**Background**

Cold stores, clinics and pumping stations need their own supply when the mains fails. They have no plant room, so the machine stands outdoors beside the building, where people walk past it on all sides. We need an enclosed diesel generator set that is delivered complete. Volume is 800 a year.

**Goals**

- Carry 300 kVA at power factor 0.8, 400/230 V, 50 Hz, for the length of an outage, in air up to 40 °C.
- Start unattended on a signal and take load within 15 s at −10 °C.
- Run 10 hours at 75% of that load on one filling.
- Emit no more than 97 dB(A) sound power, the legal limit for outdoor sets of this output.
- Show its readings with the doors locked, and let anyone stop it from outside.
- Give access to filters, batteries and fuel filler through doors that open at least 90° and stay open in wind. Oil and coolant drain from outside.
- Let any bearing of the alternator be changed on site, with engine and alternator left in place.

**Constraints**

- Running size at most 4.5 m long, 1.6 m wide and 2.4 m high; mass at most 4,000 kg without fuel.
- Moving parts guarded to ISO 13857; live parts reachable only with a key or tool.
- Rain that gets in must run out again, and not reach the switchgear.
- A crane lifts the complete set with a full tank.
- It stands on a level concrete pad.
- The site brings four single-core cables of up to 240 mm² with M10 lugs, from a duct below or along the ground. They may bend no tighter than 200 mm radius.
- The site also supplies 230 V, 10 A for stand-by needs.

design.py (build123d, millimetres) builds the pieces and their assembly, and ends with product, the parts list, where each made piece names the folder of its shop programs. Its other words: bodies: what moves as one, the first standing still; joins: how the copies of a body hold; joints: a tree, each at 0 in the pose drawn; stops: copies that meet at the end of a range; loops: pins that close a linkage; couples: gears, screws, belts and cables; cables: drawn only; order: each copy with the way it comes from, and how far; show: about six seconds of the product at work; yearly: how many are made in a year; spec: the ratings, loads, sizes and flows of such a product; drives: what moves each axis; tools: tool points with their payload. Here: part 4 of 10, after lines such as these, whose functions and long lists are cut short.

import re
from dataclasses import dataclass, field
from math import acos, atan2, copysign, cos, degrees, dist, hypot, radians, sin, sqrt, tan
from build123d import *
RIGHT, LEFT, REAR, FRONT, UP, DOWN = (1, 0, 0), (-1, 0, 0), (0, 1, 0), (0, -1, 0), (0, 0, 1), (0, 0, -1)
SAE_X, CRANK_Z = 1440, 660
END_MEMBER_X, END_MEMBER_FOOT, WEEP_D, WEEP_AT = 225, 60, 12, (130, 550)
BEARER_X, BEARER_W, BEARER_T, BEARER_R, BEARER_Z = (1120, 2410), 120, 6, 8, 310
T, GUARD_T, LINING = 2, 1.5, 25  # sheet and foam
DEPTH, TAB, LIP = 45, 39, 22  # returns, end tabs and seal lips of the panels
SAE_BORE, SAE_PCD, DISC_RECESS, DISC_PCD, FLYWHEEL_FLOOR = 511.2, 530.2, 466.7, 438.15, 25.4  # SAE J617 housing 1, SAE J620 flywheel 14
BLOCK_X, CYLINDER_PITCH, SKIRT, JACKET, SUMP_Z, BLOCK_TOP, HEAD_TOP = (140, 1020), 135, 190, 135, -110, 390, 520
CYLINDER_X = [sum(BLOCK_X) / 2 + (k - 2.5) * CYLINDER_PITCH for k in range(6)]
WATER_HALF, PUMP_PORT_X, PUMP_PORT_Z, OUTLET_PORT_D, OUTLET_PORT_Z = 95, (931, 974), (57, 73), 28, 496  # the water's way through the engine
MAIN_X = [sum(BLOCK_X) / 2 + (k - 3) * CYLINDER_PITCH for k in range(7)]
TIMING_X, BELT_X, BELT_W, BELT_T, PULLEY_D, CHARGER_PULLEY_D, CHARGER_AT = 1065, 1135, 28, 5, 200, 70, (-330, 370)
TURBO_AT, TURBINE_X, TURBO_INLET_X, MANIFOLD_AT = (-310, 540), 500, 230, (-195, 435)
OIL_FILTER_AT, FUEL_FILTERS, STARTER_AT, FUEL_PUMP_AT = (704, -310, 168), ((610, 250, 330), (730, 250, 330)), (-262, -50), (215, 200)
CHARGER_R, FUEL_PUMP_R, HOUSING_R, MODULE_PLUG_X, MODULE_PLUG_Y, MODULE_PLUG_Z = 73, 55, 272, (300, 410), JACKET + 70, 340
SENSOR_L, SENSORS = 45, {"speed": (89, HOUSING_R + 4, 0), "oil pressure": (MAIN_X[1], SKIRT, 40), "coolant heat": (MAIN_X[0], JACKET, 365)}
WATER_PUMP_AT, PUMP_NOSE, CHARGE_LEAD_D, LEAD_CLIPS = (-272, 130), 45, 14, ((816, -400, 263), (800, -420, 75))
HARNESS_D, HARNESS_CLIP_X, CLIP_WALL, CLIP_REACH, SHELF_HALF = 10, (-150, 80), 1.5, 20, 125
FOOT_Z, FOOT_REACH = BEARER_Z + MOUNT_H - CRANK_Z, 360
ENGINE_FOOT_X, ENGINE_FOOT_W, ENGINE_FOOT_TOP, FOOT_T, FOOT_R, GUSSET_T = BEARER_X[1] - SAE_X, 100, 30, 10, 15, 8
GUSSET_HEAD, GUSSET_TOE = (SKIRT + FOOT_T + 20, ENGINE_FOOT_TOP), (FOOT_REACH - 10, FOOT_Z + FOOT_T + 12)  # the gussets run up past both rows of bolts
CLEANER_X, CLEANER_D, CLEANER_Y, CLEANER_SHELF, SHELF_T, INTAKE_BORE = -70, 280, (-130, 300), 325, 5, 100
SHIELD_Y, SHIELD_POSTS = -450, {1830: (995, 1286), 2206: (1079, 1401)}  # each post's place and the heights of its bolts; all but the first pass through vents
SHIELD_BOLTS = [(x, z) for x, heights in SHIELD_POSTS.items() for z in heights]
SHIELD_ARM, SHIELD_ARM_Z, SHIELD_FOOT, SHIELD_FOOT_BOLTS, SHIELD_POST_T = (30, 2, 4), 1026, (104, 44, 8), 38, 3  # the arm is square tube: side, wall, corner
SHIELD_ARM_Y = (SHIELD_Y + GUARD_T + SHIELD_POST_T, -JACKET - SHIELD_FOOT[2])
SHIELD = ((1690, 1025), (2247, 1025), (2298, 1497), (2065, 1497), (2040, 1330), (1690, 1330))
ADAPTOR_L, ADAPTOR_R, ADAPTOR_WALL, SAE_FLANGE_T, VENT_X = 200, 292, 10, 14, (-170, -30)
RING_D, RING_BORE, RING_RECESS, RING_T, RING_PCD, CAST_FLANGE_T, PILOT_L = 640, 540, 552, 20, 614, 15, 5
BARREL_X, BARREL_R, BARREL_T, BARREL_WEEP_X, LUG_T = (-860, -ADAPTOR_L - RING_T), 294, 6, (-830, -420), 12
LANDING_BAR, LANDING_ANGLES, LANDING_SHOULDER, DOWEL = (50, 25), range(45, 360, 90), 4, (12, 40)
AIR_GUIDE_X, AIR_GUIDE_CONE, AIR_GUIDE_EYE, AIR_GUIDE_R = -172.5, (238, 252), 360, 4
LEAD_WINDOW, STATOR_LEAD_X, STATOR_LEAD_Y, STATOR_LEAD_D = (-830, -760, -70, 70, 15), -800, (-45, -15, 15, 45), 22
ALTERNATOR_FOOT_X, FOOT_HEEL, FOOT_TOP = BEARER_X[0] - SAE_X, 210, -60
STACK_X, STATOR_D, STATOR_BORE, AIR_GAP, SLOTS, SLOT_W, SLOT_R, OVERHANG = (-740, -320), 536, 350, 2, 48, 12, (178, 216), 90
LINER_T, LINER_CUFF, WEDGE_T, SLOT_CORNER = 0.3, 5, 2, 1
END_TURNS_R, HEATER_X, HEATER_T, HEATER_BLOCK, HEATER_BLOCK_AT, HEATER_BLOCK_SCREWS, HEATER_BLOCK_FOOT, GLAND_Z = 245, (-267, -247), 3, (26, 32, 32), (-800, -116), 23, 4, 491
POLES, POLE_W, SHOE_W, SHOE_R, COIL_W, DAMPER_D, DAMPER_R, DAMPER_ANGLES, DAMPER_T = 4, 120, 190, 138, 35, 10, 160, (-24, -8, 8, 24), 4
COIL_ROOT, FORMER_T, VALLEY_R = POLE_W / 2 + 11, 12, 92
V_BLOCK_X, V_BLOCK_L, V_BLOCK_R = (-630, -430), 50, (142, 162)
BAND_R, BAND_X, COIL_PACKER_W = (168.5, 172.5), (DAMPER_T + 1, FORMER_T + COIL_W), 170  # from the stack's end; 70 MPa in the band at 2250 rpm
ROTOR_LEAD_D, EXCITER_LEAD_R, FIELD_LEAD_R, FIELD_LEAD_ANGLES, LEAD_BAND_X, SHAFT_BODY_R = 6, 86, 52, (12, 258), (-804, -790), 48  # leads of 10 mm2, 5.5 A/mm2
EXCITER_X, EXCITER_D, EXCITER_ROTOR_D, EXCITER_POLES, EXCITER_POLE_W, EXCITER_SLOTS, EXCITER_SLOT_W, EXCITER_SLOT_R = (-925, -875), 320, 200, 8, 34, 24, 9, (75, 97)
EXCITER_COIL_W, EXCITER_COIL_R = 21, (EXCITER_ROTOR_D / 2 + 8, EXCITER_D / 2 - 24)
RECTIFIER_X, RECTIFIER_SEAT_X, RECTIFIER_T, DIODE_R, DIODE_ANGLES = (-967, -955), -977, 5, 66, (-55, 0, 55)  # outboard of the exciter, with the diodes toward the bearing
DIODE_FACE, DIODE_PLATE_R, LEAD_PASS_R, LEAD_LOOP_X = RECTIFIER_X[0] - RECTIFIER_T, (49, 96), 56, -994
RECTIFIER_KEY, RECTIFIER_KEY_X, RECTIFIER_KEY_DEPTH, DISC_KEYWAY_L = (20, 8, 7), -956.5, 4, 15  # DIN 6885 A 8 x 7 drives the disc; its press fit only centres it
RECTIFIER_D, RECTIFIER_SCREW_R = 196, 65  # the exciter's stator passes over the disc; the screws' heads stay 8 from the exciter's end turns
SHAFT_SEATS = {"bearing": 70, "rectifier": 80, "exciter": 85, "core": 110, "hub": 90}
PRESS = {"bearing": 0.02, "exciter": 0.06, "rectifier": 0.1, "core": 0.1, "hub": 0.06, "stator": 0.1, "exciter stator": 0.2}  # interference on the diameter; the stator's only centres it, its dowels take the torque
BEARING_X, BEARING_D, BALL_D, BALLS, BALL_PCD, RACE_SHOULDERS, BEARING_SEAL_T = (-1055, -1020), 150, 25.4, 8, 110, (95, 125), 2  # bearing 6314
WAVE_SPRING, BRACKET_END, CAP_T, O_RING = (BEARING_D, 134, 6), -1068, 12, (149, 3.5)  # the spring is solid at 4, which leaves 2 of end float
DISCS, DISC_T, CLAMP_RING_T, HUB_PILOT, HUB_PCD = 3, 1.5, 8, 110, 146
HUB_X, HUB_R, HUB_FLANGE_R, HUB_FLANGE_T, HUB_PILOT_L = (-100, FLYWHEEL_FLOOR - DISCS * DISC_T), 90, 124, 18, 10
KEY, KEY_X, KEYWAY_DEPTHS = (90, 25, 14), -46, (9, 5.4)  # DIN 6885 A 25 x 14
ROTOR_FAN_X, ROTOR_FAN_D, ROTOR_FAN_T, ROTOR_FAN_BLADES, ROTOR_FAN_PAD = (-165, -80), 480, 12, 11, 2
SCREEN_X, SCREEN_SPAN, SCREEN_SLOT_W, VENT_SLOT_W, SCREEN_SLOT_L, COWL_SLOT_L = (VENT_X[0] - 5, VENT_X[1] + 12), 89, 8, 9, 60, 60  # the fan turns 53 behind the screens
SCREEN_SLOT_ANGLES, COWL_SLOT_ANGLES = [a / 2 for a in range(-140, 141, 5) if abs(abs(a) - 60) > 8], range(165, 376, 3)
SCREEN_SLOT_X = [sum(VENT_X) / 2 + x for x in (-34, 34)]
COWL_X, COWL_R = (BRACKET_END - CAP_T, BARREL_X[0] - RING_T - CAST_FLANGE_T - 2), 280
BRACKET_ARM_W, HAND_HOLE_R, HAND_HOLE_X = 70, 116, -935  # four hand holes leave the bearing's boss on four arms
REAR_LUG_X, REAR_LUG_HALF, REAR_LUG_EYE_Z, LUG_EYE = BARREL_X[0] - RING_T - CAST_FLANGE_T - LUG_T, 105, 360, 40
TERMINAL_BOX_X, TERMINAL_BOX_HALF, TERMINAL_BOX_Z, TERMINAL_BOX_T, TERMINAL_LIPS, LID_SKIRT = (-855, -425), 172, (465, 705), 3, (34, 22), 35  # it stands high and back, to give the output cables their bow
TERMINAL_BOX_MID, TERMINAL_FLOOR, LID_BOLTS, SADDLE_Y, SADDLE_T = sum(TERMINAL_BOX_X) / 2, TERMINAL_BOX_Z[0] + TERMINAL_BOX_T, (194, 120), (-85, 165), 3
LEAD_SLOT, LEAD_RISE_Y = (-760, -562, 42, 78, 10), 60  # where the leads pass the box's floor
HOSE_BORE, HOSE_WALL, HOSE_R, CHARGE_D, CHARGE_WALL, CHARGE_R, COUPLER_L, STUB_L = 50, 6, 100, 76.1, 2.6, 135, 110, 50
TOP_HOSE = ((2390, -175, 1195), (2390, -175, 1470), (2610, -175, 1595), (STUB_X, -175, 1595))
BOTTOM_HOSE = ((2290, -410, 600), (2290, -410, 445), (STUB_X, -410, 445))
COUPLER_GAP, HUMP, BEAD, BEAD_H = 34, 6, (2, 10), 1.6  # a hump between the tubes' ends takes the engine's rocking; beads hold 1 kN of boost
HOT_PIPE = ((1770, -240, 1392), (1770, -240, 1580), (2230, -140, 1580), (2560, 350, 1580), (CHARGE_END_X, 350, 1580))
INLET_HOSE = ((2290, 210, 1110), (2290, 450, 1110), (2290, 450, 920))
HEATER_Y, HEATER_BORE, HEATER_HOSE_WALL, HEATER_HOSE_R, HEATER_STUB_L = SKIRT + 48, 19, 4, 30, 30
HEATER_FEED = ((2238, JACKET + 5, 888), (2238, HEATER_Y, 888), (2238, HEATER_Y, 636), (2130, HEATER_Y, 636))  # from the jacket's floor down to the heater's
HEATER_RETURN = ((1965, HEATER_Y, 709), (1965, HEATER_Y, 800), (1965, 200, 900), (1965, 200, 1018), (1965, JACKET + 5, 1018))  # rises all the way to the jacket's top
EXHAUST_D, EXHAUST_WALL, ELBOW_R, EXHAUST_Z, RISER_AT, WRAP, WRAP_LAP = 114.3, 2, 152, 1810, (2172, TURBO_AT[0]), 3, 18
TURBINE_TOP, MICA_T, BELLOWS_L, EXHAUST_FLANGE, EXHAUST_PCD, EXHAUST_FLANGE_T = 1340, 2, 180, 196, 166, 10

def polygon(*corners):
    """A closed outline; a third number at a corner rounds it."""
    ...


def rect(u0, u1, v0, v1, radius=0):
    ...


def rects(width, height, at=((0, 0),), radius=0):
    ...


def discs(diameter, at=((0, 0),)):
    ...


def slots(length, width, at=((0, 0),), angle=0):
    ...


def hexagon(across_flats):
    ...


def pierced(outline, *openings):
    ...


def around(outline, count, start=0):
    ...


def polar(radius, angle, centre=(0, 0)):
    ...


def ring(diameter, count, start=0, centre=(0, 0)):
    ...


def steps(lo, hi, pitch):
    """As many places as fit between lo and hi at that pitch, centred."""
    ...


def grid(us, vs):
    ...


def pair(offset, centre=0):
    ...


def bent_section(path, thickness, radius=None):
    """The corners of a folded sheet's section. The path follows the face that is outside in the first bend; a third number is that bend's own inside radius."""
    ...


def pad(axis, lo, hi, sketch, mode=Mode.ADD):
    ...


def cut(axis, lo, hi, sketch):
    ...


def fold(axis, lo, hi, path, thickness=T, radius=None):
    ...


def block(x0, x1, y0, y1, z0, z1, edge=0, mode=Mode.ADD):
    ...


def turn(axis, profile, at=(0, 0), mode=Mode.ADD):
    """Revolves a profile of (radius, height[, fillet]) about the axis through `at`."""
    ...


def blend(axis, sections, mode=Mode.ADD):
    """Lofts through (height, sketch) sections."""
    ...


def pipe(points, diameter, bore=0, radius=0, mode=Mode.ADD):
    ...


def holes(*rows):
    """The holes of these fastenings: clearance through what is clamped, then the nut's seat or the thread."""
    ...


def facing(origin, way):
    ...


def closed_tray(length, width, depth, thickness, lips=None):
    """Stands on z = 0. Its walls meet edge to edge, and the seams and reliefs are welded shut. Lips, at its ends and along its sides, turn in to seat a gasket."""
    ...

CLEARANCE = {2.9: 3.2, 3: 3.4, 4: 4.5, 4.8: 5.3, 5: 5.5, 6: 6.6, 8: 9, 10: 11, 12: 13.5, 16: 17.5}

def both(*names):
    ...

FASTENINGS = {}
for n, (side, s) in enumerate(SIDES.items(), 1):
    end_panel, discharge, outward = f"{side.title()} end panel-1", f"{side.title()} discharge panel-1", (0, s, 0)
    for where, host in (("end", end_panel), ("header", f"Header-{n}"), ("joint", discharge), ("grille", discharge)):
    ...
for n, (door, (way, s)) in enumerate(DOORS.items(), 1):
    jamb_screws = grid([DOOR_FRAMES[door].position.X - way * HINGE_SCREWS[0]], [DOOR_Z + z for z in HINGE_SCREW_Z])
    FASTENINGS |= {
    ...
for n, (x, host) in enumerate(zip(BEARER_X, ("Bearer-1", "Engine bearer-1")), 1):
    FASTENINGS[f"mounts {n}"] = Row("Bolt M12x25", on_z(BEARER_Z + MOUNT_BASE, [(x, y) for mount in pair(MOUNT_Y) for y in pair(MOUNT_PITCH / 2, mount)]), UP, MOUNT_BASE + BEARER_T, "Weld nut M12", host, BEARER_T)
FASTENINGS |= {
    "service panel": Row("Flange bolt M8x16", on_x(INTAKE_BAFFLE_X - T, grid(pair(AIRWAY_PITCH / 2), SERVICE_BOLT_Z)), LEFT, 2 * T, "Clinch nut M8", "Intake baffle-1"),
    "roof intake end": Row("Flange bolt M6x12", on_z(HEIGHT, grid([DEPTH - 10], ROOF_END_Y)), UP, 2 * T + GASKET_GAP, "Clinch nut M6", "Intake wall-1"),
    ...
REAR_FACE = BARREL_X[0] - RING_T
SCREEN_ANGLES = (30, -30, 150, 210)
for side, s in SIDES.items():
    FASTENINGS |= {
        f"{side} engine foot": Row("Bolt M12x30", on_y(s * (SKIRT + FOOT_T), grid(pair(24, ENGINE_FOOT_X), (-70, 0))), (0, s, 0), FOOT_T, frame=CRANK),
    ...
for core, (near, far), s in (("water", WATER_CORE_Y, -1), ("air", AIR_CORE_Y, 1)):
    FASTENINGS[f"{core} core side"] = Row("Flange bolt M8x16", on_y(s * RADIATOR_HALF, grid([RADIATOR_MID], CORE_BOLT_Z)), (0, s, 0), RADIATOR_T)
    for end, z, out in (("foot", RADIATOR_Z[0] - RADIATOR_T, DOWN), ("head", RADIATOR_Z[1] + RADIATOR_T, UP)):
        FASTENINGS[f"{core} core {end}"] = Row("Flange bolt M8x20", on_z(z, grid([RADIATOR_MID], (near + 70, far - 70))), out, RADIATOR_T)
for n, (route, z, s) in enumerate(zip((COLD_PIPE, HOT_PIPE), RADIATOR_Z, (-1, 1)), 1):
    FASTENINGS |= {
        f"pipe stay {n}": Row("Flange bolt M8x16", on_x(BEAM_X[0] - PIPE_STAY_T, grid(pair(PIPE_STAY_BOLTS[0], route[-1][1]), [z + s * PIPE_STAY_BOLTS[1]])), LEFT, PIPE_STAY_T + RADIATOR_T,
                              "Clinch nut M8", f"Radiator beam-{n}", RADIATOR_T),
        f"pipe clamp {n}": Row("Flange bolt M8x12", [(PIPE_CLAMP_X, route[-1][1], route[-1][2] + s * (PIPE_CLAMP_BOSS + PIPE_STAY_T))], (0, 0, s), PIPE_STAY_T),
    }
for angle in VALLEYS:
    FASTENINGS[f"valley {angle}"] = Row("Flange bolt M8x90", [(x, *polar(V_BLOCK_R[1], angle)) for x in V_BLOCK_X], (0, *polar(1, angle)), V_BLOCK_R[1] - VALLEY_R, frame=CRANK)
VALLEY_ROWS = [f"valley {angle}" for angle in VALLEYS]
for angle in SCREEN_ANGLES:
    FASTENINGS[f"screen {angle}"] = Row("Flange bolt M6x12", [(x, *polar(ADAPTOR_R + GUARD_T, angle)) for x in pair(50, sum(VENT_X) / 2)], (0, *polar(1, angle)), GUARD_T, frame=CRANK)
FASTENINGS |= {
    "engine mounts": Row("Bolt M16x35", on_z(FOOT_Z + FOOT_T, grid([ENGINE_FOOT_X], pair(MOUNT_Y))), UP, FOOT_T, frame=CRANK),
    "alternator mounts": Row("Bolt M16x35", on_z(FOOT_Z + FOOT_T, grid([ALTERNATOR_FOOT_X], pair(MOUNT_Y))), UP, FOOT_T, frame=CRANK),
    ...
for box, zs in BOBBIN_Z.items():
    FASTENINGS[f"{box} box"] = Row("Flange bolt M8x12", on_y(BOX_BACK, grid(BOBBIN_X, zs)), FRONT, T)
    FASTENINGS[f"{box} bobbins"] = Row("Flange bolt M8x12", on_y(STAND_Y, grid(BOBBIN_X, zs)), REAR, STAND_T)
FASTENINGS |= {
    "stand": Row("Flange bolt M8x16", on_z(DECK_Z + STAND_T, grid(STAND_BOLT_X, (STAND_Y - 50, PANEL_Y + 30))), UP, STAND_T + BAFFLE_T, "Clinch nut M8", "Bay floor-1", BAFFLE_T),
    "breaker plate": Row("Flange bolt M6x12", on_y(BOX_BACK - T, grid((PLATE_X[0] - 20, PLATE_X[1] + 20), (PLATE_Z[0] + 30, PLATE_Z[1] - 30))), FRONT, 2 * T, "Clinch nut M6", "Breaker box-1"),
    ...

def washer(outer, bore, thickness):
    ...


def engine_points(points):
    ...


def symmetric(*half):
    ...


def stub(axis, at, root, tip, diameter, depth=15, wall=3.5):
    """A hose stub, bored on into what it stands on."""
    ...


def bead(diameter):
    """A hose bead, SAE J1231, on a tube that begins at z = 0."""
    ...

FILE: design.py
def make_turbine():
    y, z = TURBO_AT
    riser, top = (RISER_AT[0] - SAE_X, y), TURBINE_TOP - CRANK_Z
    with BuildPart() as turbine:
        turn("x", [(0, TURBINE_X - 120), (38, TURBINE_X - 120), (38, TURBINE_X - 55), (60, TURBINE_X - 42), (95, TURBINE_X - 42, 32), (95, TURBINE_X + 42, 32), (0, TURBINE_X + 42)], TURBO_AT)
        block(*pair(34, TURBINE_X), *pair(36, y), MANIFOLD_AT[1] + 5, z - 70)
        pipe([(TURBINE_X + 42, y, z), (*riser, z), (*riser, top)], EXHAUST_D, EXHAUST_D - 12, 110)
        pad("z", top - 18, top, pierced(discs(EXHAUST_FLANGE, [riser]), discs(EXHAUST_D - 12, [riser])))
        holes("bellows")
    return turbine.part


def make_compressor():
    x, y, top = engine_points(HOT_PIPE)[0]
    with BuildPart() as compressor:
        turn("x", [(0, x - 50), (62, x - 50), (62, x - 42), (112, x - 42, 36), (112, x + 42, 36), (66, x + 42), (66, TURBINE_X - 120), (0, TURBINE_X - 120)], TURBO_AT)
        stub("x", TURBO_AT, x - 50, TURBO_INLET_X, INTAKE_BORE, 60)
        stub("z", (x, y), TURBO_AT[1], top - COUPLER_GAP, CHARGE_D)
        add(bead(CHARGE_D).moved(facing((x, y, top - COUPLER_GAP), DOWN)))
    return compressor.part


def make_inlet_manifold():
    x, y, z = engine_points(INLET_HOSE)[0]
    with BuildPart() as manifold:
        pad("y", JACKET, y - 5, rect(CYLINDER_X[0] - 45, CYLINDER_X[-1] + 45, *pair(52, z), 30))
        fillet(manifold.edges().group_by(Axis.Y)[-1], 10)
        stub("y", (x, z), y - 5, y - 5 + STUB_L, CHARGE_D, 70)
        add(bead(CHARGE_D).moved(facing((x, y - 5 + STUB_L, z), FRONT)))
    return manifold.part


def make_thermostat_housing():
    x, y, z = engine_points(TOP_HOSE)[0]
    with BuildPart() as housing:
        pad("z", z - 57, z - 5, polygon((x - 90, -JACKET), (x - 90, y - 42, 25), (x + 45, y - 42, 25), (x + 45, -JACKET)))
        stub("z", (x, y), z - 5, z - 5 + STUB_L, HOSE_BORE, 40)
        pad("z", z - 5, z + 45, discs(22, [(x - 62, y)]))
        cut("y", y, -JACKET, discs(OUTLET_PORT_D, [(x, OUTLET_PORT_Z)]))
    return housing.part


def make_water_pump():
    x, y, z = engine_points(BOTTOM_HOSE)[0]
    centre, (near, far) = WATER_PUMP_AT, (925, 1005)
    inlet = [(x, *centre), (x, y, centre[1]), (x, y, z + 5)]
    with BuildPart() as pump:
        turn("x", [(0, x - PUMP_NOSE), (48, x - PUMP_NOSE, 20), (48, near - 20), (78, near - 20, 22), (78, far, 22), (0, far)], centre)
        block(near, far - 25, centre[0], -SKIRT, 52, 78)
        pad("x", near + 15, far - 10, polygon((centre[0] - 30, 180), (centre[0] + 30, 180), (CHARGER_AT[0] + 30, CHARGER_AT[1] - 85), (CHARGER_AT[0] - 30, CHARGER_AT[1] - 85)))
        pipe(inlet, 62, radius=60)
        pipe(inlet, HOSE_BORE - 7, radius=60, mode=Mode.SUBTRACT)
        stub("z", (x, y), z + 5, z + 5 - STUB_L, HOSE_BORE, 0)
        turn("x", [(0, x - 30), (34, x - 30), (34, near), (68, near, 10), (68, far - 25, 10), (0, far - 25)], centre, mode=Mode.SUBTRACT)
        block(*PUMP_PORT_X, centre[0], -SKIRT, *PUMP_PORT_Z, mode=Mode.SUBTRACT)
    return pump.part


def make_oil_cooler():
    x, y, z = OIL_FILTER_AT
    with BuildPart() as cooler:
        pad("y", -JACKET - 75, -JACKET, rect(x - 190, x + 90, 212, 295, 25))
        fillet(cooler.edges().group_by(Axis.Y)[0], 14)
        block(x - 45, x + 45, y - 20, -JACKET - 50, z + 15, z + 95, edge=14)
        turn("z", [(0, z), (64, z), (64, z + 26, 8), (24, z + 34), (24, z + 110, 6), (0, z + 110)], (x, y))
        pad("y", -JACKET - 95, -JACKET - 70, discs(34, grid((x - 145, x - 90), [255])))
    return cooler.part


def canister(diameter, length):
    r = diameter / 2
    with BuildPart() as can:
        turn("z", [(0, 0), (r - 8, 0), (r - 8, -4), (r + 1.5, -4), (r + 1.5, -14), (r, -14), (r, -length, 18), (0, -length)])
    return can.part


def make_oil_filter():
    return canister(135, 300)


def make_fuel_filter():
    return canister(94, 200)


def make_fuel_filter_head():
    (near, y, z), (far, *_) = FUEL_FILTERS
    with BuildPart() as head:
        pad("z", z, z + 34, polygon((near - 50, JACKET), (far + 50, JACKET), (far + 50, y + 50, 45), (near - 50, y + 50, 45)))
        pad("z", z + 34, z + 62, discs(40, [(near, y)]))
    return head.part


def make_fuel_pump():
    with BuildPart() as pump:
        turn("x", [(0, 820), (36, 820, 8), (36, 870), (FUEL_PUMP_R, 870, 10), (FUEL_PUMP_R, BLOCK_X[1]), (0, BLOCK_X[1])], FUEL_PUMP_AT)
        pad("z", FUEL_PUMP_AT[1], FUEL_PUMP_AT[1] + 90, discs(36, grid((905, 960), FUEL_PUMP_AT[:1])))
    return pump.part


def make_engine_module():
    with BuildPart() as module:
        pad("y", JACKET, JACKET + 40, rect(215, 495, 215, 380, 12))
        pad("y", JACKET + 40, JACKET + 50, rects(5, 70, grid(steps(235, 475, 16), [260])))
        pad("y", JACKET + 40, MODULE_PLUG_Y, rects(80, 44, grid(MODULE_PLUG_X, [MODULE_PLUG_Z]), 6))
    return module.part


def make_engine_sensor():
    with BuildPart() as sensor:
        turn("z", [(0, 0), (11, 0), (11, SENSOR_L - 15, 2), (8, SENSOR_L - 15), (8, SENSOR_L), (0, SENSOR_L)])
        pad("z", 2, 12, hexagon(24))
    return sensor.part


def make_lead_clips():
    """Hold the charge lead off the oil filter, on a stay from the water pump's end."""
    x, (upper, lower) = engine_points(BOTTOM_HOSE)[0][0] - PUMP_NOSE, map(Vector, LEAD_CLIPS)
    (y, z), half = WATER_PUMP_AT, (upper - lower).normalized() * 9
    with BuildPart() as clips:
        pad("x", x - 3, x, polygon((y + 25, z, 8), (upper.Y, upper.Z + 8), (upper.Y - 6, upper.Z - 8), (y - 25, z, 8), (lower.Y, lower.Z + 8), (lower.Y, lower.Z - 8)))
        for middle in (upper, lower):
            pipe([middle - half, middle + half], CHARGE_LEAD_D + 12)
        pipe([lower - half * 2, upper + half * 2], CHARGE_LEAD_D, mode=Mode.SUBTRACT)
    return clips.part


def make_starter():
    y, z = STARTER_AT
    x = BLOCK_X[0]
    with BuildPart() as starter:
        turn("x", [(0, x), (66, x), (66, x + 14), (52, x + 14), (52, x + 80), (58, x + 80), (58, x + 290, 14), (0, x + 290)], STARTER_AT)
        turn("x", [(0, x + 30), (32, x + 30, 8), (32, x + 190, 6), (6, x + 190), (6, x + 212), (0, x + 212)], (y - 25, z + 78))
        pad("x", x + 290, x + 310, discs(12, [STARTER_AT]))
    return starter.part


def make_coolant_heater():
    """Cold water enters low at one end, and rises by its own warmth from the top of the other"""
    near, far, inlet, outlet = MAIN_X[2], MAIN_X[4], *engine_points((HEATER_FEED[-1], HEATER_RETURN[0]))
    with BuildPart() as heater:
        pad("y", SKIRT, SKIRT + 6, rect(near - 15, far + 15, -25, 25, 10))
        turn("x", [(0, near + 30), (44, near + 30, 10), (44, far - 30, 10), (0, far - 30)], (HEATER_Y, 0))
        stub("x", inlet[1:], far - 30, far - 30 + HEATER_STUB_L, HEATER_BORE, wall=1.5)
        stub("z", outlet[:2], 40, 44 + HEATER_STUB_L, HEATER_BORE, wall=1.5)
        cut("x", near + 65, far - 36, discs(76, [(HEATER_Y, 0)]))
        holes("heater")
    return heater.part

def make_engine_foot():
    with BuildPart() as foot:
        fold("x", *pair(ENGINE_FOOT_W / 2, ENGINE_FOOT_X), [(-SKIRT, ENGINE_FOOT_TOP), (-SKIRT, FOOT_Z), (-FOOT_REACH, FOOT_Z)], FOOT_T, FOOT_R)
        holes("front engine foot", "engine mounts")
    return foot.part


def make_foot_gusset():
    y, z = -SKIRT - FOOT_T, FOOT_Z + FOOT_T
    with BuildPart() as gusset:
        pad("x", *pair(GUSSET_T / 2, ENGINE_FOOT_X), polygon((y, z + 20), (y, ENGINE_FOOT_TOP), *[(-reach, height) for reach, height in (GUSSET_HEAD, GUSSET_TOE)], (-GUSSET_TOE[0], z), (y - 20, z)))
    return gusset.part


def make_cleaner_shelf():
    with BuildPart() as shelf:
        top = CLEANER_SHELF + SHELF_T
        fold("x", CLEANER_X - 112, 130, [(-SHELF_HALF, top - 36), (-SHELF_HALF, top), (SHELF_HALF, top), (SHELF_HALF, top - 36)], SHELF_T)
        holes("shelf", "air cleaner", *both("harness clips"))
    return shelf.part


def make_air_cleaner():
    (near, far), r, at, base = CLEANER_Y, CLEANER_D / 2, (CLEANER_X, TURBO_AT[1]), CLEANER_SHELF + SHELF_T
    with BuildPart() as cleaner:
        turn("y", [(0, near), (r, near, 25), (r, far - 60), (r + 7, far - 60), (r + 7, far - 40), (r, far - 40), (r - 4, far, 25), (0, far)], at)
        pad("z", base, base + SHELF_T, rects(220, 180, [(CLEANER_X, 0)], 12))
        pad("z", base, at[1] - 100, rects(130, 30, grid([CLEANER_X], pair(70))))
        stub("z", (CLEANER_X, far - 140), at[1] + 100, at[1] + r + 45, 125, 60)
        stub("y", at, near, near - STUB_L, INTAKE_BORE, 350)
        holes("air cleaner")
    return cleaner.part


def make_heat_shield():
    columns, rows, foot = [max(SHIELD_POSTS) - 53 * k for k in range(-1, 10)], [1056 + 23 * k for k in range(18)], SHIELD[0][1]
    vents = grid(columns[1:], rows[:11]) + grid(columns[1:4], rows[11:14]) + grid(columns[:4], rows[14:15]) + grid(columns[:3], rows[15:])
    with BuildPart() as shield:
        pad("y", SHIELD_Y, SHIELD_Y + GUARD_T, polygon(*[(*corner, 10) for corner in SHIELD]))
        pad("y", SHIELD_Y, SHIELD_Y + GUARD_T, rects(36, 60, [(x, z + 14) for x, z in SHIELD_BOLTS[:1]], 5))
        for (near, z), (far, _) in ((SHIELD[5], SHIELD[4]), (SHIELD[3], SHIELD[2])):
            fold("x", near + 12, far - 12, [(SHIELD_Y, z - LIP), (SHIELD_Y, z + 4), (SHIELD_Y + 32, z + 4)], GUARD_T)
        fold("x", min(SHIELD_POSTS) + 35, max(SHIELD_POSTS) - 30, [(SHIELD_Y, foot + LIP), (SHIELD_Y, foot - 4), (SHIELD_Y + LIP, foot - 4)], GUARD_T)
        cut("y", SHIELD_Y, SHIELD_Y + GUARD_T, discs(CLEARANCE[8], SHIELD_BOLTS[:1]))
        cut("y", SHIELD_Y, SHIELD_Y + GUARD_T, slots(38, 9, vents))
    return shield.part


def make_shield_bracket():
    """An arm from the block to a post behind the heat shield"""
    side, wall, corner = SHIELD_ARM
    with BuildPart() as bracket:
        pad("y", *SHIELD_ARM_Y, pierced(rects(side, side, radius=corner), rects(side - 2 * wall, side - 2 * wall, radius=corner - wall)))
    return bracket.part


def make_shield_foot():
    with BuildPart() as foot:
        pad("y", SHIELD_ARM_Y[1], -JACKET, pierced(rects(*SHIELD_FOOT[:2], radius=8), discs(CLEARANCE[8], grid(pair(SHIELD_FOOT_BOLTS), [0]))))
    return foot.part


def shield_post(name):
    (x, _, low), (*_, top) = FASTENINGS[name].at
    face = SHIELD_Y + GUARD_T
    with BuildPart() as post:
        fold("z", min(low - 16, SHIELD_ARM_Z - 22), top + 20, [(x - 20, face), (x + 27, face), (x + 27, face + 28)], SHIELD_POST_T)
        holes(name)
    return post.part


def make_short_shield_post():
    return shield_post("short shield post")


def make_tall_shield_post():
    return shield_post("tall shield post")


# ================================================================ Alternator: brushless, four poles, one bearing
# Air enters by the cowl and the end bracket's windows, passes between the poles and behind the stator's core, and is led by the air guide into the fan, which throws it out through the adaptor's screens.
# The frame is welded with stock on bars and rings, and stress relieved. The stator's seat and both recesses are then bored in one setting, and the dowels' holes reamed through barrel and bars together.
def landing_bore():
    """A shoulder, the stator's seat and its lead-in."""
    (rear, front), seat = BARREL_X, STATOR_D / 2
    return [(seat - LANDING_SHOULDER, rear), (seat - LANDING_SHOULDER, STACK_X[0]), (seat, STACK_X[0]), (seat, STACK_X[1]), (seat + 0.5, STACK_X[1] + 6), (seat + 0.5, front)]


def dowel_seats():
    """Where the pins that take the stator's torque go in: through barrel and landing bar, into the core."""
    return [facing((sum(STACK_X) / 2, *polar(BARREL_R, angle)), (0, *polar(-1, angle))) for angle in LANDING_ANGLES]


def dowel_holes():
    for seat in dowel_seats():
        cut(Plane(seat), 0, DOWEL[1] + 2, discs(DOWEL[0]))


def make_barrel():
    with BuildPart() as barrel:
        pad("x", *BARREL_X, pierced(discs(2 * BARREL_R), discs(2 * (BARREL_R - BARREL_T))))
        cut("z", 0, BARREL_R, rect(*LEAD_WINDOW))
        cut("z", -BARREL_R, 0, discs(WEEP_D, grid(BARREL_WEEP_X, [0])))
        dowel_holes()
    return barrel.part


LANDING_BACK = sqrt((BARREL_R - BARREL_T) ** 2 - (LANDING_BAR[0] / 2) ** 2)


def make_landing_bar():
    with BuildPart() as bar:
        pad("x", *BARREL_X, rect(*pair(LANDING_BAR[0] / 2), LANDING_BACK - LANDING_BAR[1], LANDING_BACK))
        turn("x", [(0, BARREL_X[0]), *landing_bore(), (0, BARREL_X[1])], mode=Mode.SUBTRACT)
        cut("z", 0, BARREL_R, discs(DOWEL[0], [(sum(STACK_X) / 2, 0)]))
    return bar.part


def make_dowel():
    with BuildPart() as pin:
        pad("z", 0, DOWEL[1], discs(DOWEL[0]))
        chamfer(pin.edges().filter_by(GeomType.CIRCLE), 1.2)
    return pin.part


def ring_bore():
    """The recess takes a casting's pilot, and at the fan's end the air guide's rim under it."""
    floor, recess = RING_T - PILOT_L - GUARD_T, RING_RECESS / 2
    return [(RING_BORE / 2, 0), (RING_BORE / 2, floor), (recess, floor), (recess, RING_T)]


def make_frame_ring():
    with BuildPart() as flange:
        turn("x", [*ring_bore(), (RING_D / 2, RING_T), (RING_D / 2, 0)])
        cut("x", 0, RING_T, discs(12, ring(RING_PCD, 12, 15)))
    return flange.part


def make_alternator_foot():
    with BuildPart() as foot:
        pad("z", FOOT_Z, FOOT_Z + FOOT_T, rect(*pair(BEARER_W / 2, ALTERNATOR_FOOT_X), -FOOT_REACH, -FOOT_HEEL))
        holes("alternator mounts")
    return foot.part


def make_foot_web():
    sole, x = FOOT_Z + FOOT_T, ALTERNATOR_FOOT_X - BEARER_W / 2
    with BuildPart() as web:
        pad("x", x, x + FOOT_T, polygon((-FOOT_HEEL, sole), (-FOOT_HEEL, FOOT_TOP), (-BARREL_R - FOOT_T, FOOT_TOP), (-FOOT_REACH, sole + 60, FOOT_R), (-FOOT_REACH, sole)))
        cut("x", x, x + FOOT_T, discs(2 * BARREL_R))
        holes("frame earth")
    return web.part


def make_lifting_lug():
    with BuildPart() as lug:
        pad("x", STACK_X[1], STACK_X[1] + LUG_T, pierced(symmetric((65, BARREL_R - 20), (38, BARREL_R + 90, 35)), discs(2 * BARREL_R), discs(LUG_EYE, [(0, BARREL_R + 48)])))
    return lug.part


def make_rear_lifting_lug():
    """Under the end bracket's two top bolts. The alternator's weight lies between the two lugs, and it hangs level from a spreader bar, whose chains pass the terminal box."""
    outline = symmetric((REAR_LUG_HALF, COWL_R - LIP), (REAR_LUG_HALF, RING_D / 2, 20), (30, REAR_LUG_EYE_Z + 42, 35))
    with BuildPart() as lug:
        pad("x", REAR_LUG_X, REAR_LUG_X + LUG_T, pierced(outline, discs(2 * (COWL_R + 4)), discs(LUG_EYE, [(0, REAR_LUG_EYE_Z)])))
        holes("rear lug")
    return lug.part


def make_saddle():
    """A closed plinth, in which the stator's leads spread to the links' pitch."""
    (front, back), top = SADDLE_Y, TERMINAL_BOX_Z[0]
    near, far = TERMINAL_BOX_X[0] + 10, TERMINAL_BOX_X[1] - 10
    lows = [sqrt(BARREL_R ** 2 - (abs(y) - SADDLE_T) ** 2) for y in SADDLE_Y]
    with BuildPart() as saddle:
        add(closed_tray(far - near, back - front, top - lows[1], SADDLE_T).moved(facing((TERMINAL_BOX_MID, sum(SADDLE_Y) / 2, top), DOWN)))
        cut("y", front, front + SADDLE_T, rect(near, far, lows[1], lows[0]))
        for x in (near, far - SADDLE_T):
            cut("x", x, x + SADDLE_T, discs(2 * BARREL_R))
        cut("z", top - SADDLE_T, top, rect(*LEAD_SLOT))
        holes("terminal box")
    return saddle.part


def stator_stack(stock=0):
    low, high = SLOT_R
    slot = symmetric((2, STATOR_BORE / 2 - 1), (2, low), (SLOT_W / 2, low), (SLOT_W / 2, high, SLOT_CORNER))
    with BuildPart() as stack:
        pad("x", *STACK_X, pierced(discs(STATOR_D + PRESS["stator"] + 2 * stock), discs(STATOR_BORE), around(slot, SLOTS)))
    return stack.part


def make_stator_core():
    with BuildPart() as core:
        add(stator_stack())
        dowel_holes()
    return core.part


def make_slot_liner():
    (low, high), half = SLOT_R, SLOT_W / 2
    with BuildPart() as liner:
        fold("x", STACK_X[0] - LINER_CUFF, STACK_X[1] + LINER_CUFF, [(-half, low), (-half, high), (half, high), (half, low)], LINER_T, SLOT_CORNER - LINER_T)
    return liner.part


def make_slot_wedge():
    with BuildPart() as wedge:
        pad("x", STACK_X[0] - LINER_CUFF, STACK_X[1] + LINER_CUFF, rects(SLOT_W - 2 * LINER_T, WEDGE_T))
    return wedge.part


def slot_winding(stack, count, width, radii, overhang, back, corner=0):
    """The conductors in the slots, and the end turns, which flare out to the radius `back`."""
    with BuildPart() as winding:
        pad("x", stack[0] - 6, stack[1] + 6, around(symmetric((width / 2, radii[0]), (width / 2, radii[1], corner)), count))
        for x, way in zip(stack, (-1, 1)):
            root, tip, round_off = x + way * 6, x + way * overhang, overhang / 6
            turn("x", [(radii[0] - 0.5, root), (radii[1] + 1, root), (back, x + way * overhang / 2, round_off), (back, tip, round_off), (radii[0] + 2, tip, round_off)])
    return winding.part


def make_stator_winding():  # double layer, 2/3 pitch, 10 conductors a slot, 4 paths, star; the regulator's auxiliary winding lies in the same slots
    return slot_winding(STACK_X, SLOTS, SLOT_W - 2 * LINER_T, (SLOT_R[0] + WEDGE_T, SLOT_R[1] - LINER_T), OVERHANG, END_TURNS_R, SLOT_CORNER - LINER_T)


def make_heater_tape():
    """Laced round the end turns, it keeps them dry while the set stands."""
    with BuildPart() as tape:
        pad("x", *HEATER_X, pierced(discs(2 * (END_TURNS_R + HEATER_T)), discs(2 * END_TURNS_R)))
    return tape.part


def shaft_seats():
    """What is pressed on the shaft: each seat's radius and ends."""
    ends = {"bearing": BEARING_X, "exciter": EXCITER_X, "rectifier": (RECTIFIER_SEAT_X, RECTIFIER_X[1]), "core": STACK_X, "hub": (HUB_X[0], 8)}
    return {name: ((d + PRESS[name]) / 2, *ends[name]) for name, d in SHAFT_SEATS.items()}


def shaft_profile(stock=0):
    """From the bearing's end to the hub's; `stock` stands on the seats, and the lead-in cones run on through it."""
    r, end = {name: seat[0] + stock for name, seat in shaft_seats().items()}, BRACKET_END + 4
    return [(33.5, end), (r["bearing"], end + 1.5 + stock), (r["bearing"], BEARING_X[1]), (39.5, BEARING_X[1]), (39.5, RECTIFIER_SEAT_X - 3), (r["rectifier"], RECTIFIER_SEAT_X + 6 * stock), (r["rectifier"], RECTIFIER_X[1]),
            (42, RECTIFIER_X[1]), (42, EXCITER_X[0] - 3), (r["exciter"], EXCITER_X[0] + 6 * stock), (r["exciter"], EXCITER_X[1]), (SHAFT_BODY_R, EXCITER_X[1]), (SHAFT_BODY_R, STACK_X[0] - 20),
            (r["core"], STACK_X[0] + 3 * stock), (r["core"], STACK_X[1]), (60, STACK_X[1]), (60, STACK_X[1] + 60), (52, STACK_X[1] + 80), (52, HUB_X[0]), (r["hub"], HUB_X[0]), (r["hub"], 8 - stock), (43, 10)]


def circlip_grooves():  # DIN 471 70 x 2.5 behind the bearing, SW 80 behind the rectifier
    return [[(r, x - 2.65), (r + 3, x - 2.65), (r + 3, x), (r, x)] for r, x in ((33.5, BEARING_X[0]), (38.5, RECTIFIER_X[0]))]


def make_shaft():
    profile = shaft_profile()
    with BuildPart() as shaft:
        turn("x", [(0, profile[0][1]), *profile, (0, profile[-1][1])])
        for groove in circlip_grooves():
            turn("x", groove, mode=Mode.SUBTRACT)
        cut("z", SHAFT_SEATS["hub"] / 2 - KEYWAY_DEPTHS[0], HUB_R, slots(*KEY[:2], [(KEY_X, 0)]))
        cut("z", SHAFT_SEATS["rectifier"] / 2 - RECTIFIER_KEY_DEPTH, HUB_R, slots(*RECTIFIER_KEY[:2], [(RECTIFIER_KEY_X, 0)]))
    return shaft.part


def parallel_key(length, width, height):
    with BuildPart() as key:
        pad("z", 0, height, slots(length, width))
    return key.part


def make_key():
    return parallel_key(*KEY)


def make_rectifier_key():
    return parallel_key(*RECTIFIER_KEY)


def pole_shoe(inset=0):
    with BuildSketch() as shoe:
        Circle(STATOR_BORE / 2 - AIR_GAP - inset)
        add(rect(*pair(SHOE_W / 2 - inset), SHOE_R + LINER_T + inset, STATOR_BORE), mode=Mode.INTERSECT)
        add(discs(DAMPER_D + 0.1, [polar(DAMPER_R, 90 + angle) for angle in DAMPER_ANGLES]), mode=Mode.SUBTRACT)
    return shoe.sketch


def rotor_stack(stock=0):
    with BuildSketch() as lamination:
        for angle in (0, 90):
            Rectangle(2 * (SHOE_R + LINER_T), POLE_W - 2 * LINER_T, rotation=angle)
        Rectangle(2 * VALLEY_R, 2 * VALLEY_R, rotation=45)
        add(around(pole_shoe(), POLES))
        Circle(SHAFT_SEATS["core"] / 2 - stock, mode=Mode.SUBTRACT)
    with BuildPart() as stack:
        pad("x", *STACK_X, lamination.sketch)
    return stack.part


def make_rotor_core():
    with BuildPart() as core:
        add(rotor_stack())
        holes(*VALLEY_ROWS)
    return core.part


def make_damper_bar():
    with BuildPart() as bar:
        pad("x", STACK_X[0] - DAMPER_T, STACK_X[1] + DAMPER_T, discs(DAMPER_D))
    return bar.part


def make_damper_plate():
    with BuildPart() as plate:
        pad("x", 0, DAMPER_T, pole_shoe(0.5))
    return plate.part


def coil_outline(stack, pole, end, build):
    return rects(stack[1] - stack[0] + 2 * (end + build), pole + 2 * build, radius=end + build)


def make_field_coil():
    full = COIL_ROOT + COIL_W - 2
    with BuildPart() as coil:
        blend("z", [(COIL_ROOT, coil_outline(STACK_X, POLE_W, FORMER_T, 2)), (full, coil_outline(STACK_X, POLE_W, FORMER_T, COIL_W))])
        pad("z", full, SHOE_R, coil_outline(STACK_X, POLE_W, FORMER_T, COIL_W))
        cut("z", COIL_ROOT, SHOE_R, coil_outline(STACK_X, POLE_W, FORMER_T, 0))
        chamfer(coil.faces().sort_by(Axis.Z)[-1].inner_wires()[0].edges(), SLOT_CORNER)
    return coil.part


def make_pole_liner():
    """Insulates a field coil from its pole's side and shoe."""
    side, shoe = POLE_W / 2 - LINER_T, SHOE_R + LINER_T
    with BuildPart() as liner:
        fold("x", *pair((STACK_X[1] - STACK_X[0]) / 2), [(side, COIL_ROOT), (side, shoe), (SHOE_W / 2, shoe)], LINER_T, SLOT_CORNER - LINER_T)
    return liner.part


def make_coil_former():
    """Rounds and insulates the end of a pole."""
    with BuildPart() as former:
        pad("z", COIL_ROOT, SHOE_R, pierced(slots(POLE_W, 2 * FORMER_T, angle=90), rect(-POLE_W, 0, -POLE_W, POLE_W)))
    return former.part


def make_coil_packer():
    """Lies on a field coil's end turns and rounds them out to the band."""
    with BuildSketch() as segment:
        Circle(BAND_R[0])
        add(rect(*pair(COIL_PACKER_W / 2), SHOE_R, STATOR_BORE), mode=Mode.INTERSECT)
    with BuildPart() as packer:
        pad("x", *BAND_X, segment.sketch)
    return packer.part


def make_coil_band():
    """Holds the four coils' end turns against their own pull."""
    with BuildPart() as band:
        pad("x", *BAND_X, pierced(discs(2 * BAND_R[1]), discs(2 * BAND_R[0])))
    return band.part


def make_lead_band():
    """Binds the field's two leads to the shaft."""
    with BuildPart() as band:
        pad("x", *LEAD_BAND_X, pierced(discs(2 * (FIELD_LEAD_R + ROTOR_LEAD_D)), discs(2 * SHAFT_BODY_R), discs(ROTOR_LEAD_D, [polar(FIELD_LEAD_R, angle) for angle in FIELD_LEAD_ANGLES])))
    return band.part


def v_block_section():
    apex = (POLE_W / 2 + COIL_W) * sqrt(2)
    return [(s * (r - apex), r) for s, radii in ((1, V_BLOCK_R), (-1, V_BLOCK_R[::-1])) for r in radii]


def make_v_block():
    """Wedges two field coils against their poles, where they would bow out at overspeed."""
    with BuildPart() as wedge:
        pad("x", *pair(V_BLOCK_L / 2), polygon(*v_block_section()))
        cut("z", *V_BLOCK_R, discs(CLEARANCE[8]))
    return wedge.part


def make_exciter_stator(stock=0):
    bore, yoke = EXCITER_ROTOR_D / 2 + 1, EXCITER_D / 2 - 18
    with BuildSketch() as lamination:
        add(pierced(discs(EXCITER_D + PRESS["exciter stator"] + 2 * stock), discs(2 * yoke)))
        add(around(symmetric((29, bore - 6), (29, bore + 7), (EXCITER_POLE_W / 2, bore + 7), (EXCITER_POLE_W / 2, yoke + 5)), EXCITER_POLES))
        Circle(bore, mode=Mode.SUBTRACT)
    with BuildPart() as core:
        pad("x", *EXCITER_X, lamination.sketch)
    return core.part


def make_exciter_coil():
    with BuildPart() as coil:
        pad("z", *EXCITER_COIL_R, pierced(coil_outline(EXCITER_X, EXCITER_POLE_W, 4, EXCITER_COIL_W), coil_outline(EXCITER_X, EXCITER_POLE_W, 4, 0)))
    return coil.part


def field_lead_holes():
    return [polar(LEAD_PASS_R, angle) for angle in FIELD_LEAD_ANGLES]


def make_exciter_rotor(stock=0):
    (low, high), half = EXCITER_SLOT_R, EXCITER_SLOT_W / 2
    with BuildPart() as core:
        slot = symmetric((half, low), (half, high), (1.5, high), (1.5, EXCITER_ROTOR_D / 2 + 1))
        pad("x", *EXCITER_X, pierced(discs(EXCITER_ROTOR_D), discs(SHAFT_SEATS["exciter"] - 2 * stock), around(slot, EXCITER_SLOTS), discs(ROTOR_LEAD_D + 1, field_lead_holes())))
    return core.part


def make_exciter_winding():
    return slot_winding(EXCITER_X, EXCITER_SLOTS, EXCITER_SLOT_W, EXCITER_SLOT_R, 22, EXCITER_ROTOR_D / 2 - 1)


def beside_diodes(radius):
    return [polar(radius, plate + angle) for plate in (0, 180) for angle in DIODE_ANGLES]


def make_rectifier_disc():
    with BuildPart() as disc:
        pad("x", *RECTIFIER_X, pierced(discs(RECTIFIER_D), discs(SHAFT_SEATS["rectifier"]), discs(12, beside_diodes(DIODE_R))))
        cut("x", *RECTIFIER_X, discs(ROTOR_LEAD_D + 0.5, beside_diodes(EXCITER_LEAD_R) + field_lead_holes()))  # these hold the exciter's and the field's leads
        cut("x", *RECTIFIER_X, slots(DISC_KEYWAY_L, RECTIFIER_KEY[1], [(0, SHAFT_SEATS["rectifier"] / 2)], 90))
        holes("rectifier")
    return disc.part


def make_diode_plate():
    inner, outer = DIODE_PLATE_R
    with BuildPart() as plate:
        pad("x", DIODE_FACE, RECTIFIER_X[0], pierced(discs(2 * outer), discs(2 * inner), rect(-100, 8, -100, 100)))
        for diameter, radius in ((6, DIODE_R), (ROTOR_LEAD_D + 3, EXCITER_LEAD_R)):
            cut("x", DIODE_FACE, RECTIFIER_X[0], discs(diameter, [polar(radius, angle) for angle in DIODE_ANGLES]))
        holes("rectifier")
    return plate.part


def make_varistor():
    with BuildPart() as varistor:
        turn("z", [(0, 0), (6, 0), (6, 9, 2), (0, 9)])
    return varistor.part


def make_diode():
    with BuildPart() as diode:
        turn("z", [(0, -11), (3, -11), (3, 0), (7, 0), (7, 12, 2), (2, 12), (2, 25), (0, 25)])
        pad("z", 0, 4, hexagon(17))
    return diode.part


def make_reverse_diode():
    return make_diode()


def hub_profiles():
    """From each end to the rim of the fan's flange: the fan's side, the discs' side."""
    (rear, front), fan, pilot = HUB_X, ROTOR_FAN_X[1], HUB_PILOT / 2 - 0.05
    return ([(HUB_R - 2, rear), (HUB_R - 0.05, rear + 2), (HUB_R - 0.05, fan), (HUB_FLANGE_R, fan)],
            [(pilot - 1, front + HUB_PILOT_L), (pilot, front + HUB_PILOT_L - 1), (pilot, front), (HUB_R - 1, front), (HUB_R, front - 1), (HUB_R, fan + HUB_FLANGE_T), (HUB_FLANGE_R, fan + HUB_FLANGE_T)])


def make_coupling_hub():
    (fan_side, disc_side), bore = hub_profiles(), SHAFT_SEATS["hub"] / 2
    rear, nose = fan_side[0][1], disc_side[0][1]
    with BuildPart() as hub:
        turn("x", [(bore + 2, rear), *fan_side, *disc_side[::-1], (bore, nose), (bore, rear + 2)])
        cut("x", rear, nose, rect(*pair(KEY[1] / 2), 0, bore + KEYWAY_DEPTHS[1]))
        holes("hub", "rotor fan")
    return hub.part


def make_coupling_disc():  # SAE J620 size 14
    with BuildPart() as disc:
        pad("x", HUB_X[1], HUB_X[1] + DISC_T, pierced(discs(DISC_RECESS - 0.1), discs(HUB_PILOT)))
        holes("hub", "flywheel")
    return disc.part


def make_clamp_ring():
    with BuildPart() as clamp:
        pad("x", FLYWHEEL_FLOOR, FLYWHEEL_FLOOR + CLAMP_RING_T, pierced(discs(2 * HUB_R), discs(HUB_PILOT + 0.5)))
        holes("hub")
    return clamp.part


def rotor_fan_casting(stock=0):
    """`stock` stands on the bore and on the two pads that the bolts clamp."""
    (tip, back), r, bore = ROTOR_FAN_X, ROTOR_FAN_D / 2, HUB_R - stock
    near, far = back - ROTOR_FAN_T + ROTOR_FAN_PAD, back - ROTOR_FAN_PAD
    rise, foot = ROTOR_FAN_PAD + stock, HUB_FLANGE_R + 2 * ROTOR_FAN_PAD
    with BuildPart() as blade:
        blend("x", [(near, slots(102, 9, [(185, 0)])), (tip, slots(68, 5, [(199, 0)]))])
    with BuildPart() as fan:
        turn("x", [(bore, far), (bore + stock / 10, near - rise), (foot - rise, near - rise), (foot, near), (r - 0.5, near), (r, far), (foot, far), (foot - rise, far + rise), (bore + stock / 10, far + rise)])
        add([blade.part.rotate(Axis.X, 360 * k / ROTOR_FAN_BLADES) for k in range(ROTOR_FAN_BLADES)])
        roots = fan.edges().filter_by_position(Axis.X, near - 0.1, near + 0.1).sort_by(SortBy.LENGTH)[:-2]
        fillet(roots, 2.5)
    return fan.part


def make_rotor_fan():
    with BuildPart() as fan:
        add(rotor_fan_casting())
        holes("rotor fan")
    return fan.part


def air_guide_path():
    """The hollow side, as radius and depth, from the rim to the eye."""
    depth = AIR_GUIDE_X + ADAPTOR_L + PILOT_L + GUARD_T
    return [((RING_RECESS - 1) / 2, depth), (AIR_GUIDE_CONE[1], depth), (AIR_GUIDE_CONE[0], 0), (AIR_GUIDE_EYE / 2, 0)]


def make_air_guide():
    with BuildPart() as guide:
        turn("z", bent_section(air_guide_path(), GUARD_T, AIR_GUIDE_R))
    return guide.part


def adaptor_profiles():  # SAE J617 size 1
    """The outside and the inside, from the barrel to the engine."""
    rear, inner, spigot, pilot = -ADAPTOR_L, ADAPTOR_R - ADAPTOR_WALL, (SAE_BORE - 0.1) / 2, (RING_RECESS - 0.1) / 2
    return ([(pilot - 1, rear - PILOT_L), (pilot, rear - PILOT_L + 1), (pilot, rear), (RING_D / 2, rear), (RING_D / 2, rear + CAST_FLANGE_T),
             (ADAPTOR_R, rear + CAST_FLANGE_T), (ADAPTOR_R, 0), (spigot, 0), (spigot, 4), (spigot - 1, 5)],
            [(258, rear - PILOT_L), (258, rear + CAST_FLANGE_T), (inner, rear + CAST_FLANGE_T, 4), (inner, -SAE_FLANGE_T), (243, -SAE_FLANGE_T), (243, 5)])


def adaptor_windows(radius):
    return pierced(discs(2 * radius), discs(2 * ADAPTOR_R - 3 * ADAPTOR_WALL), around(rect(ADAPTOR_R / 2, RING_D, -20, 20), 6, 30))


def make_adaptor():
    outside, inside = adaptor_profiles()
    with BuildPart() as adaptor:
        turn("x", [*outside, *inside[::-1]])
        cut("x", *VENT_X, adaptor_windows(ADAPTOR_R + 5))
        holes("housing", "adaptor", *[f"screen {angle}" for angle in SCREEN_ANGLES])
    return adaptor.part


def band_slots(radius, angles, width=VENT_SLOT_W):
    return Sketch([rect(radius - 3, radius + 3, *pair(width / 2)).face().rotate(Axis.Z, angle) for angle in angles])


def make_outlet_screen():
    reach = 2 * ADAPTOR_R
    with BuildPart() as screen:
        pad("x", *SCREEN_X, pierced(discs(reach + 2 * GUARD_T), discs(reach), polygon((0, 0), polar(reach, SCREEN_SPAN), (-reach, reach), (-reach, -reach), polar(reach, -SCREEN_SPAN))))
        holes(*[f"screen {angle}" for angle in SCREEN_ANGLES[:2]])
        for x in SCREEN_SLOT_X:
            cut("x", *pair(SCREEN_SLOT_L / 2, x), band_slots(ADAPTOR_R, SCREEN_SLOT_ANGLES, SCREEN_SLOT_W))
    return screen.part


def end_bracket_profiles():
    """What is machined: the rim with its pilot, the exciter's seat, the bearing's seat."""
    pilot, seat, bore, wall = (RING_RECESS - 0.1) / 2, EXCITER_D / 2, BEARING_D / 2, BEARING_X[1] + 10
    return ([(RING_D / 2, REAR_FACE - CAST_FLANGE_T), (RING_D / 2, REAR_FACE), (pilot, REAR_FACE), (pilot, REAR_FACE + PILOT_L - 1), (pilot - 1, REAR_FACE + PILOT_L)],
            [(seat + 1, REAR_FACE + PILOT_L), (seat, REAR_FACE + PILOT_L - 1), (seat, EXCITER_X[0]), (seat - 8, EXCITER_X[0])],
            [(bore + 1.5, wall), (bore, wall - 1.5), (bore, BRACKET_END)])


def end_bracket_casting(rim, exciter_seat, bearing_seat):
    """The cup between these three profiles, with its air windows, and the hand holes by which a spanner reaches the diodes."""
    back, seat, boss, wall = REAR_FACE - CAST_FLANGE_T, EXCITER_D / 2, BEARING_D / 2 + 26, BEARING_X[1] + 10
    window = polygon(*[(*polar(r, a), 14) for r, a in ((200, -22), (255, -24), (258, 0), (255, 24), (200, 22))])
    arm, reach = BRACKET_ARM_W / 2, seat + 24
    hand_hole = pierced(rect(arm, reach, arm, reach), discs(2 * HAND_HOLE_R))
    hand_hole = hand_hole.face().fillet_2d(12, hand_hole.vertices())
    with BuildPart() as bracket:
        turn("x", [(boss, bearing_seat[-1][1]), (boss + 2, wall - 15, 6), (seat + 10, wall - 15, 12), (seat + 14, back, 6), *rim, *exciter_seat, (seat - 10, wall, 6), *bearing_seat])
        for face in around(window, 6).faces():
            extrude(face.moved(Plane.YZ.offset(back).location), 2 * CAST_FLANGE_T, dir=RIGHT, taper=-2, mode=Mode.SUBTRACT)
        for face in around(hand_hole, 4).faces():
            extrude(face.moved(Plane.YZ.offset(HAND_HOLE_X).location), HAND_HOLE_X - wall + 20, dir=LEFT, taper=-2, mode=Mode.SUBTRACT)
    return bracket.part


def o_ring_groove():
    (near, far), bore = pair(2.4, sum(BEARING_X) / 2), BEARING_D / 2
    return [(bore - 1, near), (bore + 2.9, near), (bore + 2.9, far), (bore - 1, far)]


def make_end_bracket():
    with BuildPart() as bracket:
        add(end_bracket_casting(*end_bracket_profiles()))
        turn("x", o_ring_groove(), mode=Mode.SUBTRACT)
        holes("end bracket", "rear lug", "bearing cap", "cowl")
    return bracket.part

def bearing_cap_profiles():
    """From the nose that faces the bearing: the outside, the recess."""
    r, nose = BEARING_D / 2, BEARING_X[0] - WAVE_SPRING[2]
    return [(r - 1, nose), (r - 0.1, nose - 1), (r - 0.1, BRACKET_END), (r + 26, BRACKET_END), (r + 26, COWL_X[0])], [(r - 9, nose), (r - 9, BRACKET_END)]


def make_bearing_cap():
    outside, recess = bearing_cap_profiles()
    with BuildPart() as cap:
        turn("x", [*outside, (0, COWL_X[0]), (0, BRACKET_END), *recess[::-1]])
        holes("bearing cap")
    return cap.part


def bearing_ring(outer, bore):
    with BuildPart() as race:
        pad("z", *pair((BEARING_X[1] - BEARING_X[0]) / 2), pierced(discs(outer), discs(bore)))
        Torus(BALL_PCD / 2, BALL_D / 2 + 0.05, mode=Mode.SUBTRACT)
    return race.part


def make_bearing_inner_ring():
    return bearing_ring(RACE_SHOULDERS[0], SHAFT_SEATS["bearing"])


def make_bearing_outer_ring():
    return bearing_ring(BEARING_D, RACE_SHOULDERS[1])


def make_bearing_balls():
    with BuildPart() as cage:
        pad("z", -2, 2, pierced(discs(BALL_PCD + 10), discs(BALL_PCD - 10)))
        with PolarLocations(BALL_PCD / 2, BALLS):
            Sphere(BALL_D / 2)
    return cage.part


def make_bearing_seal():
    return washer(RACE_SHOULDERS[1], RACE_SHOULDERS[0] + 0.2, BEARING_SEAL_T)
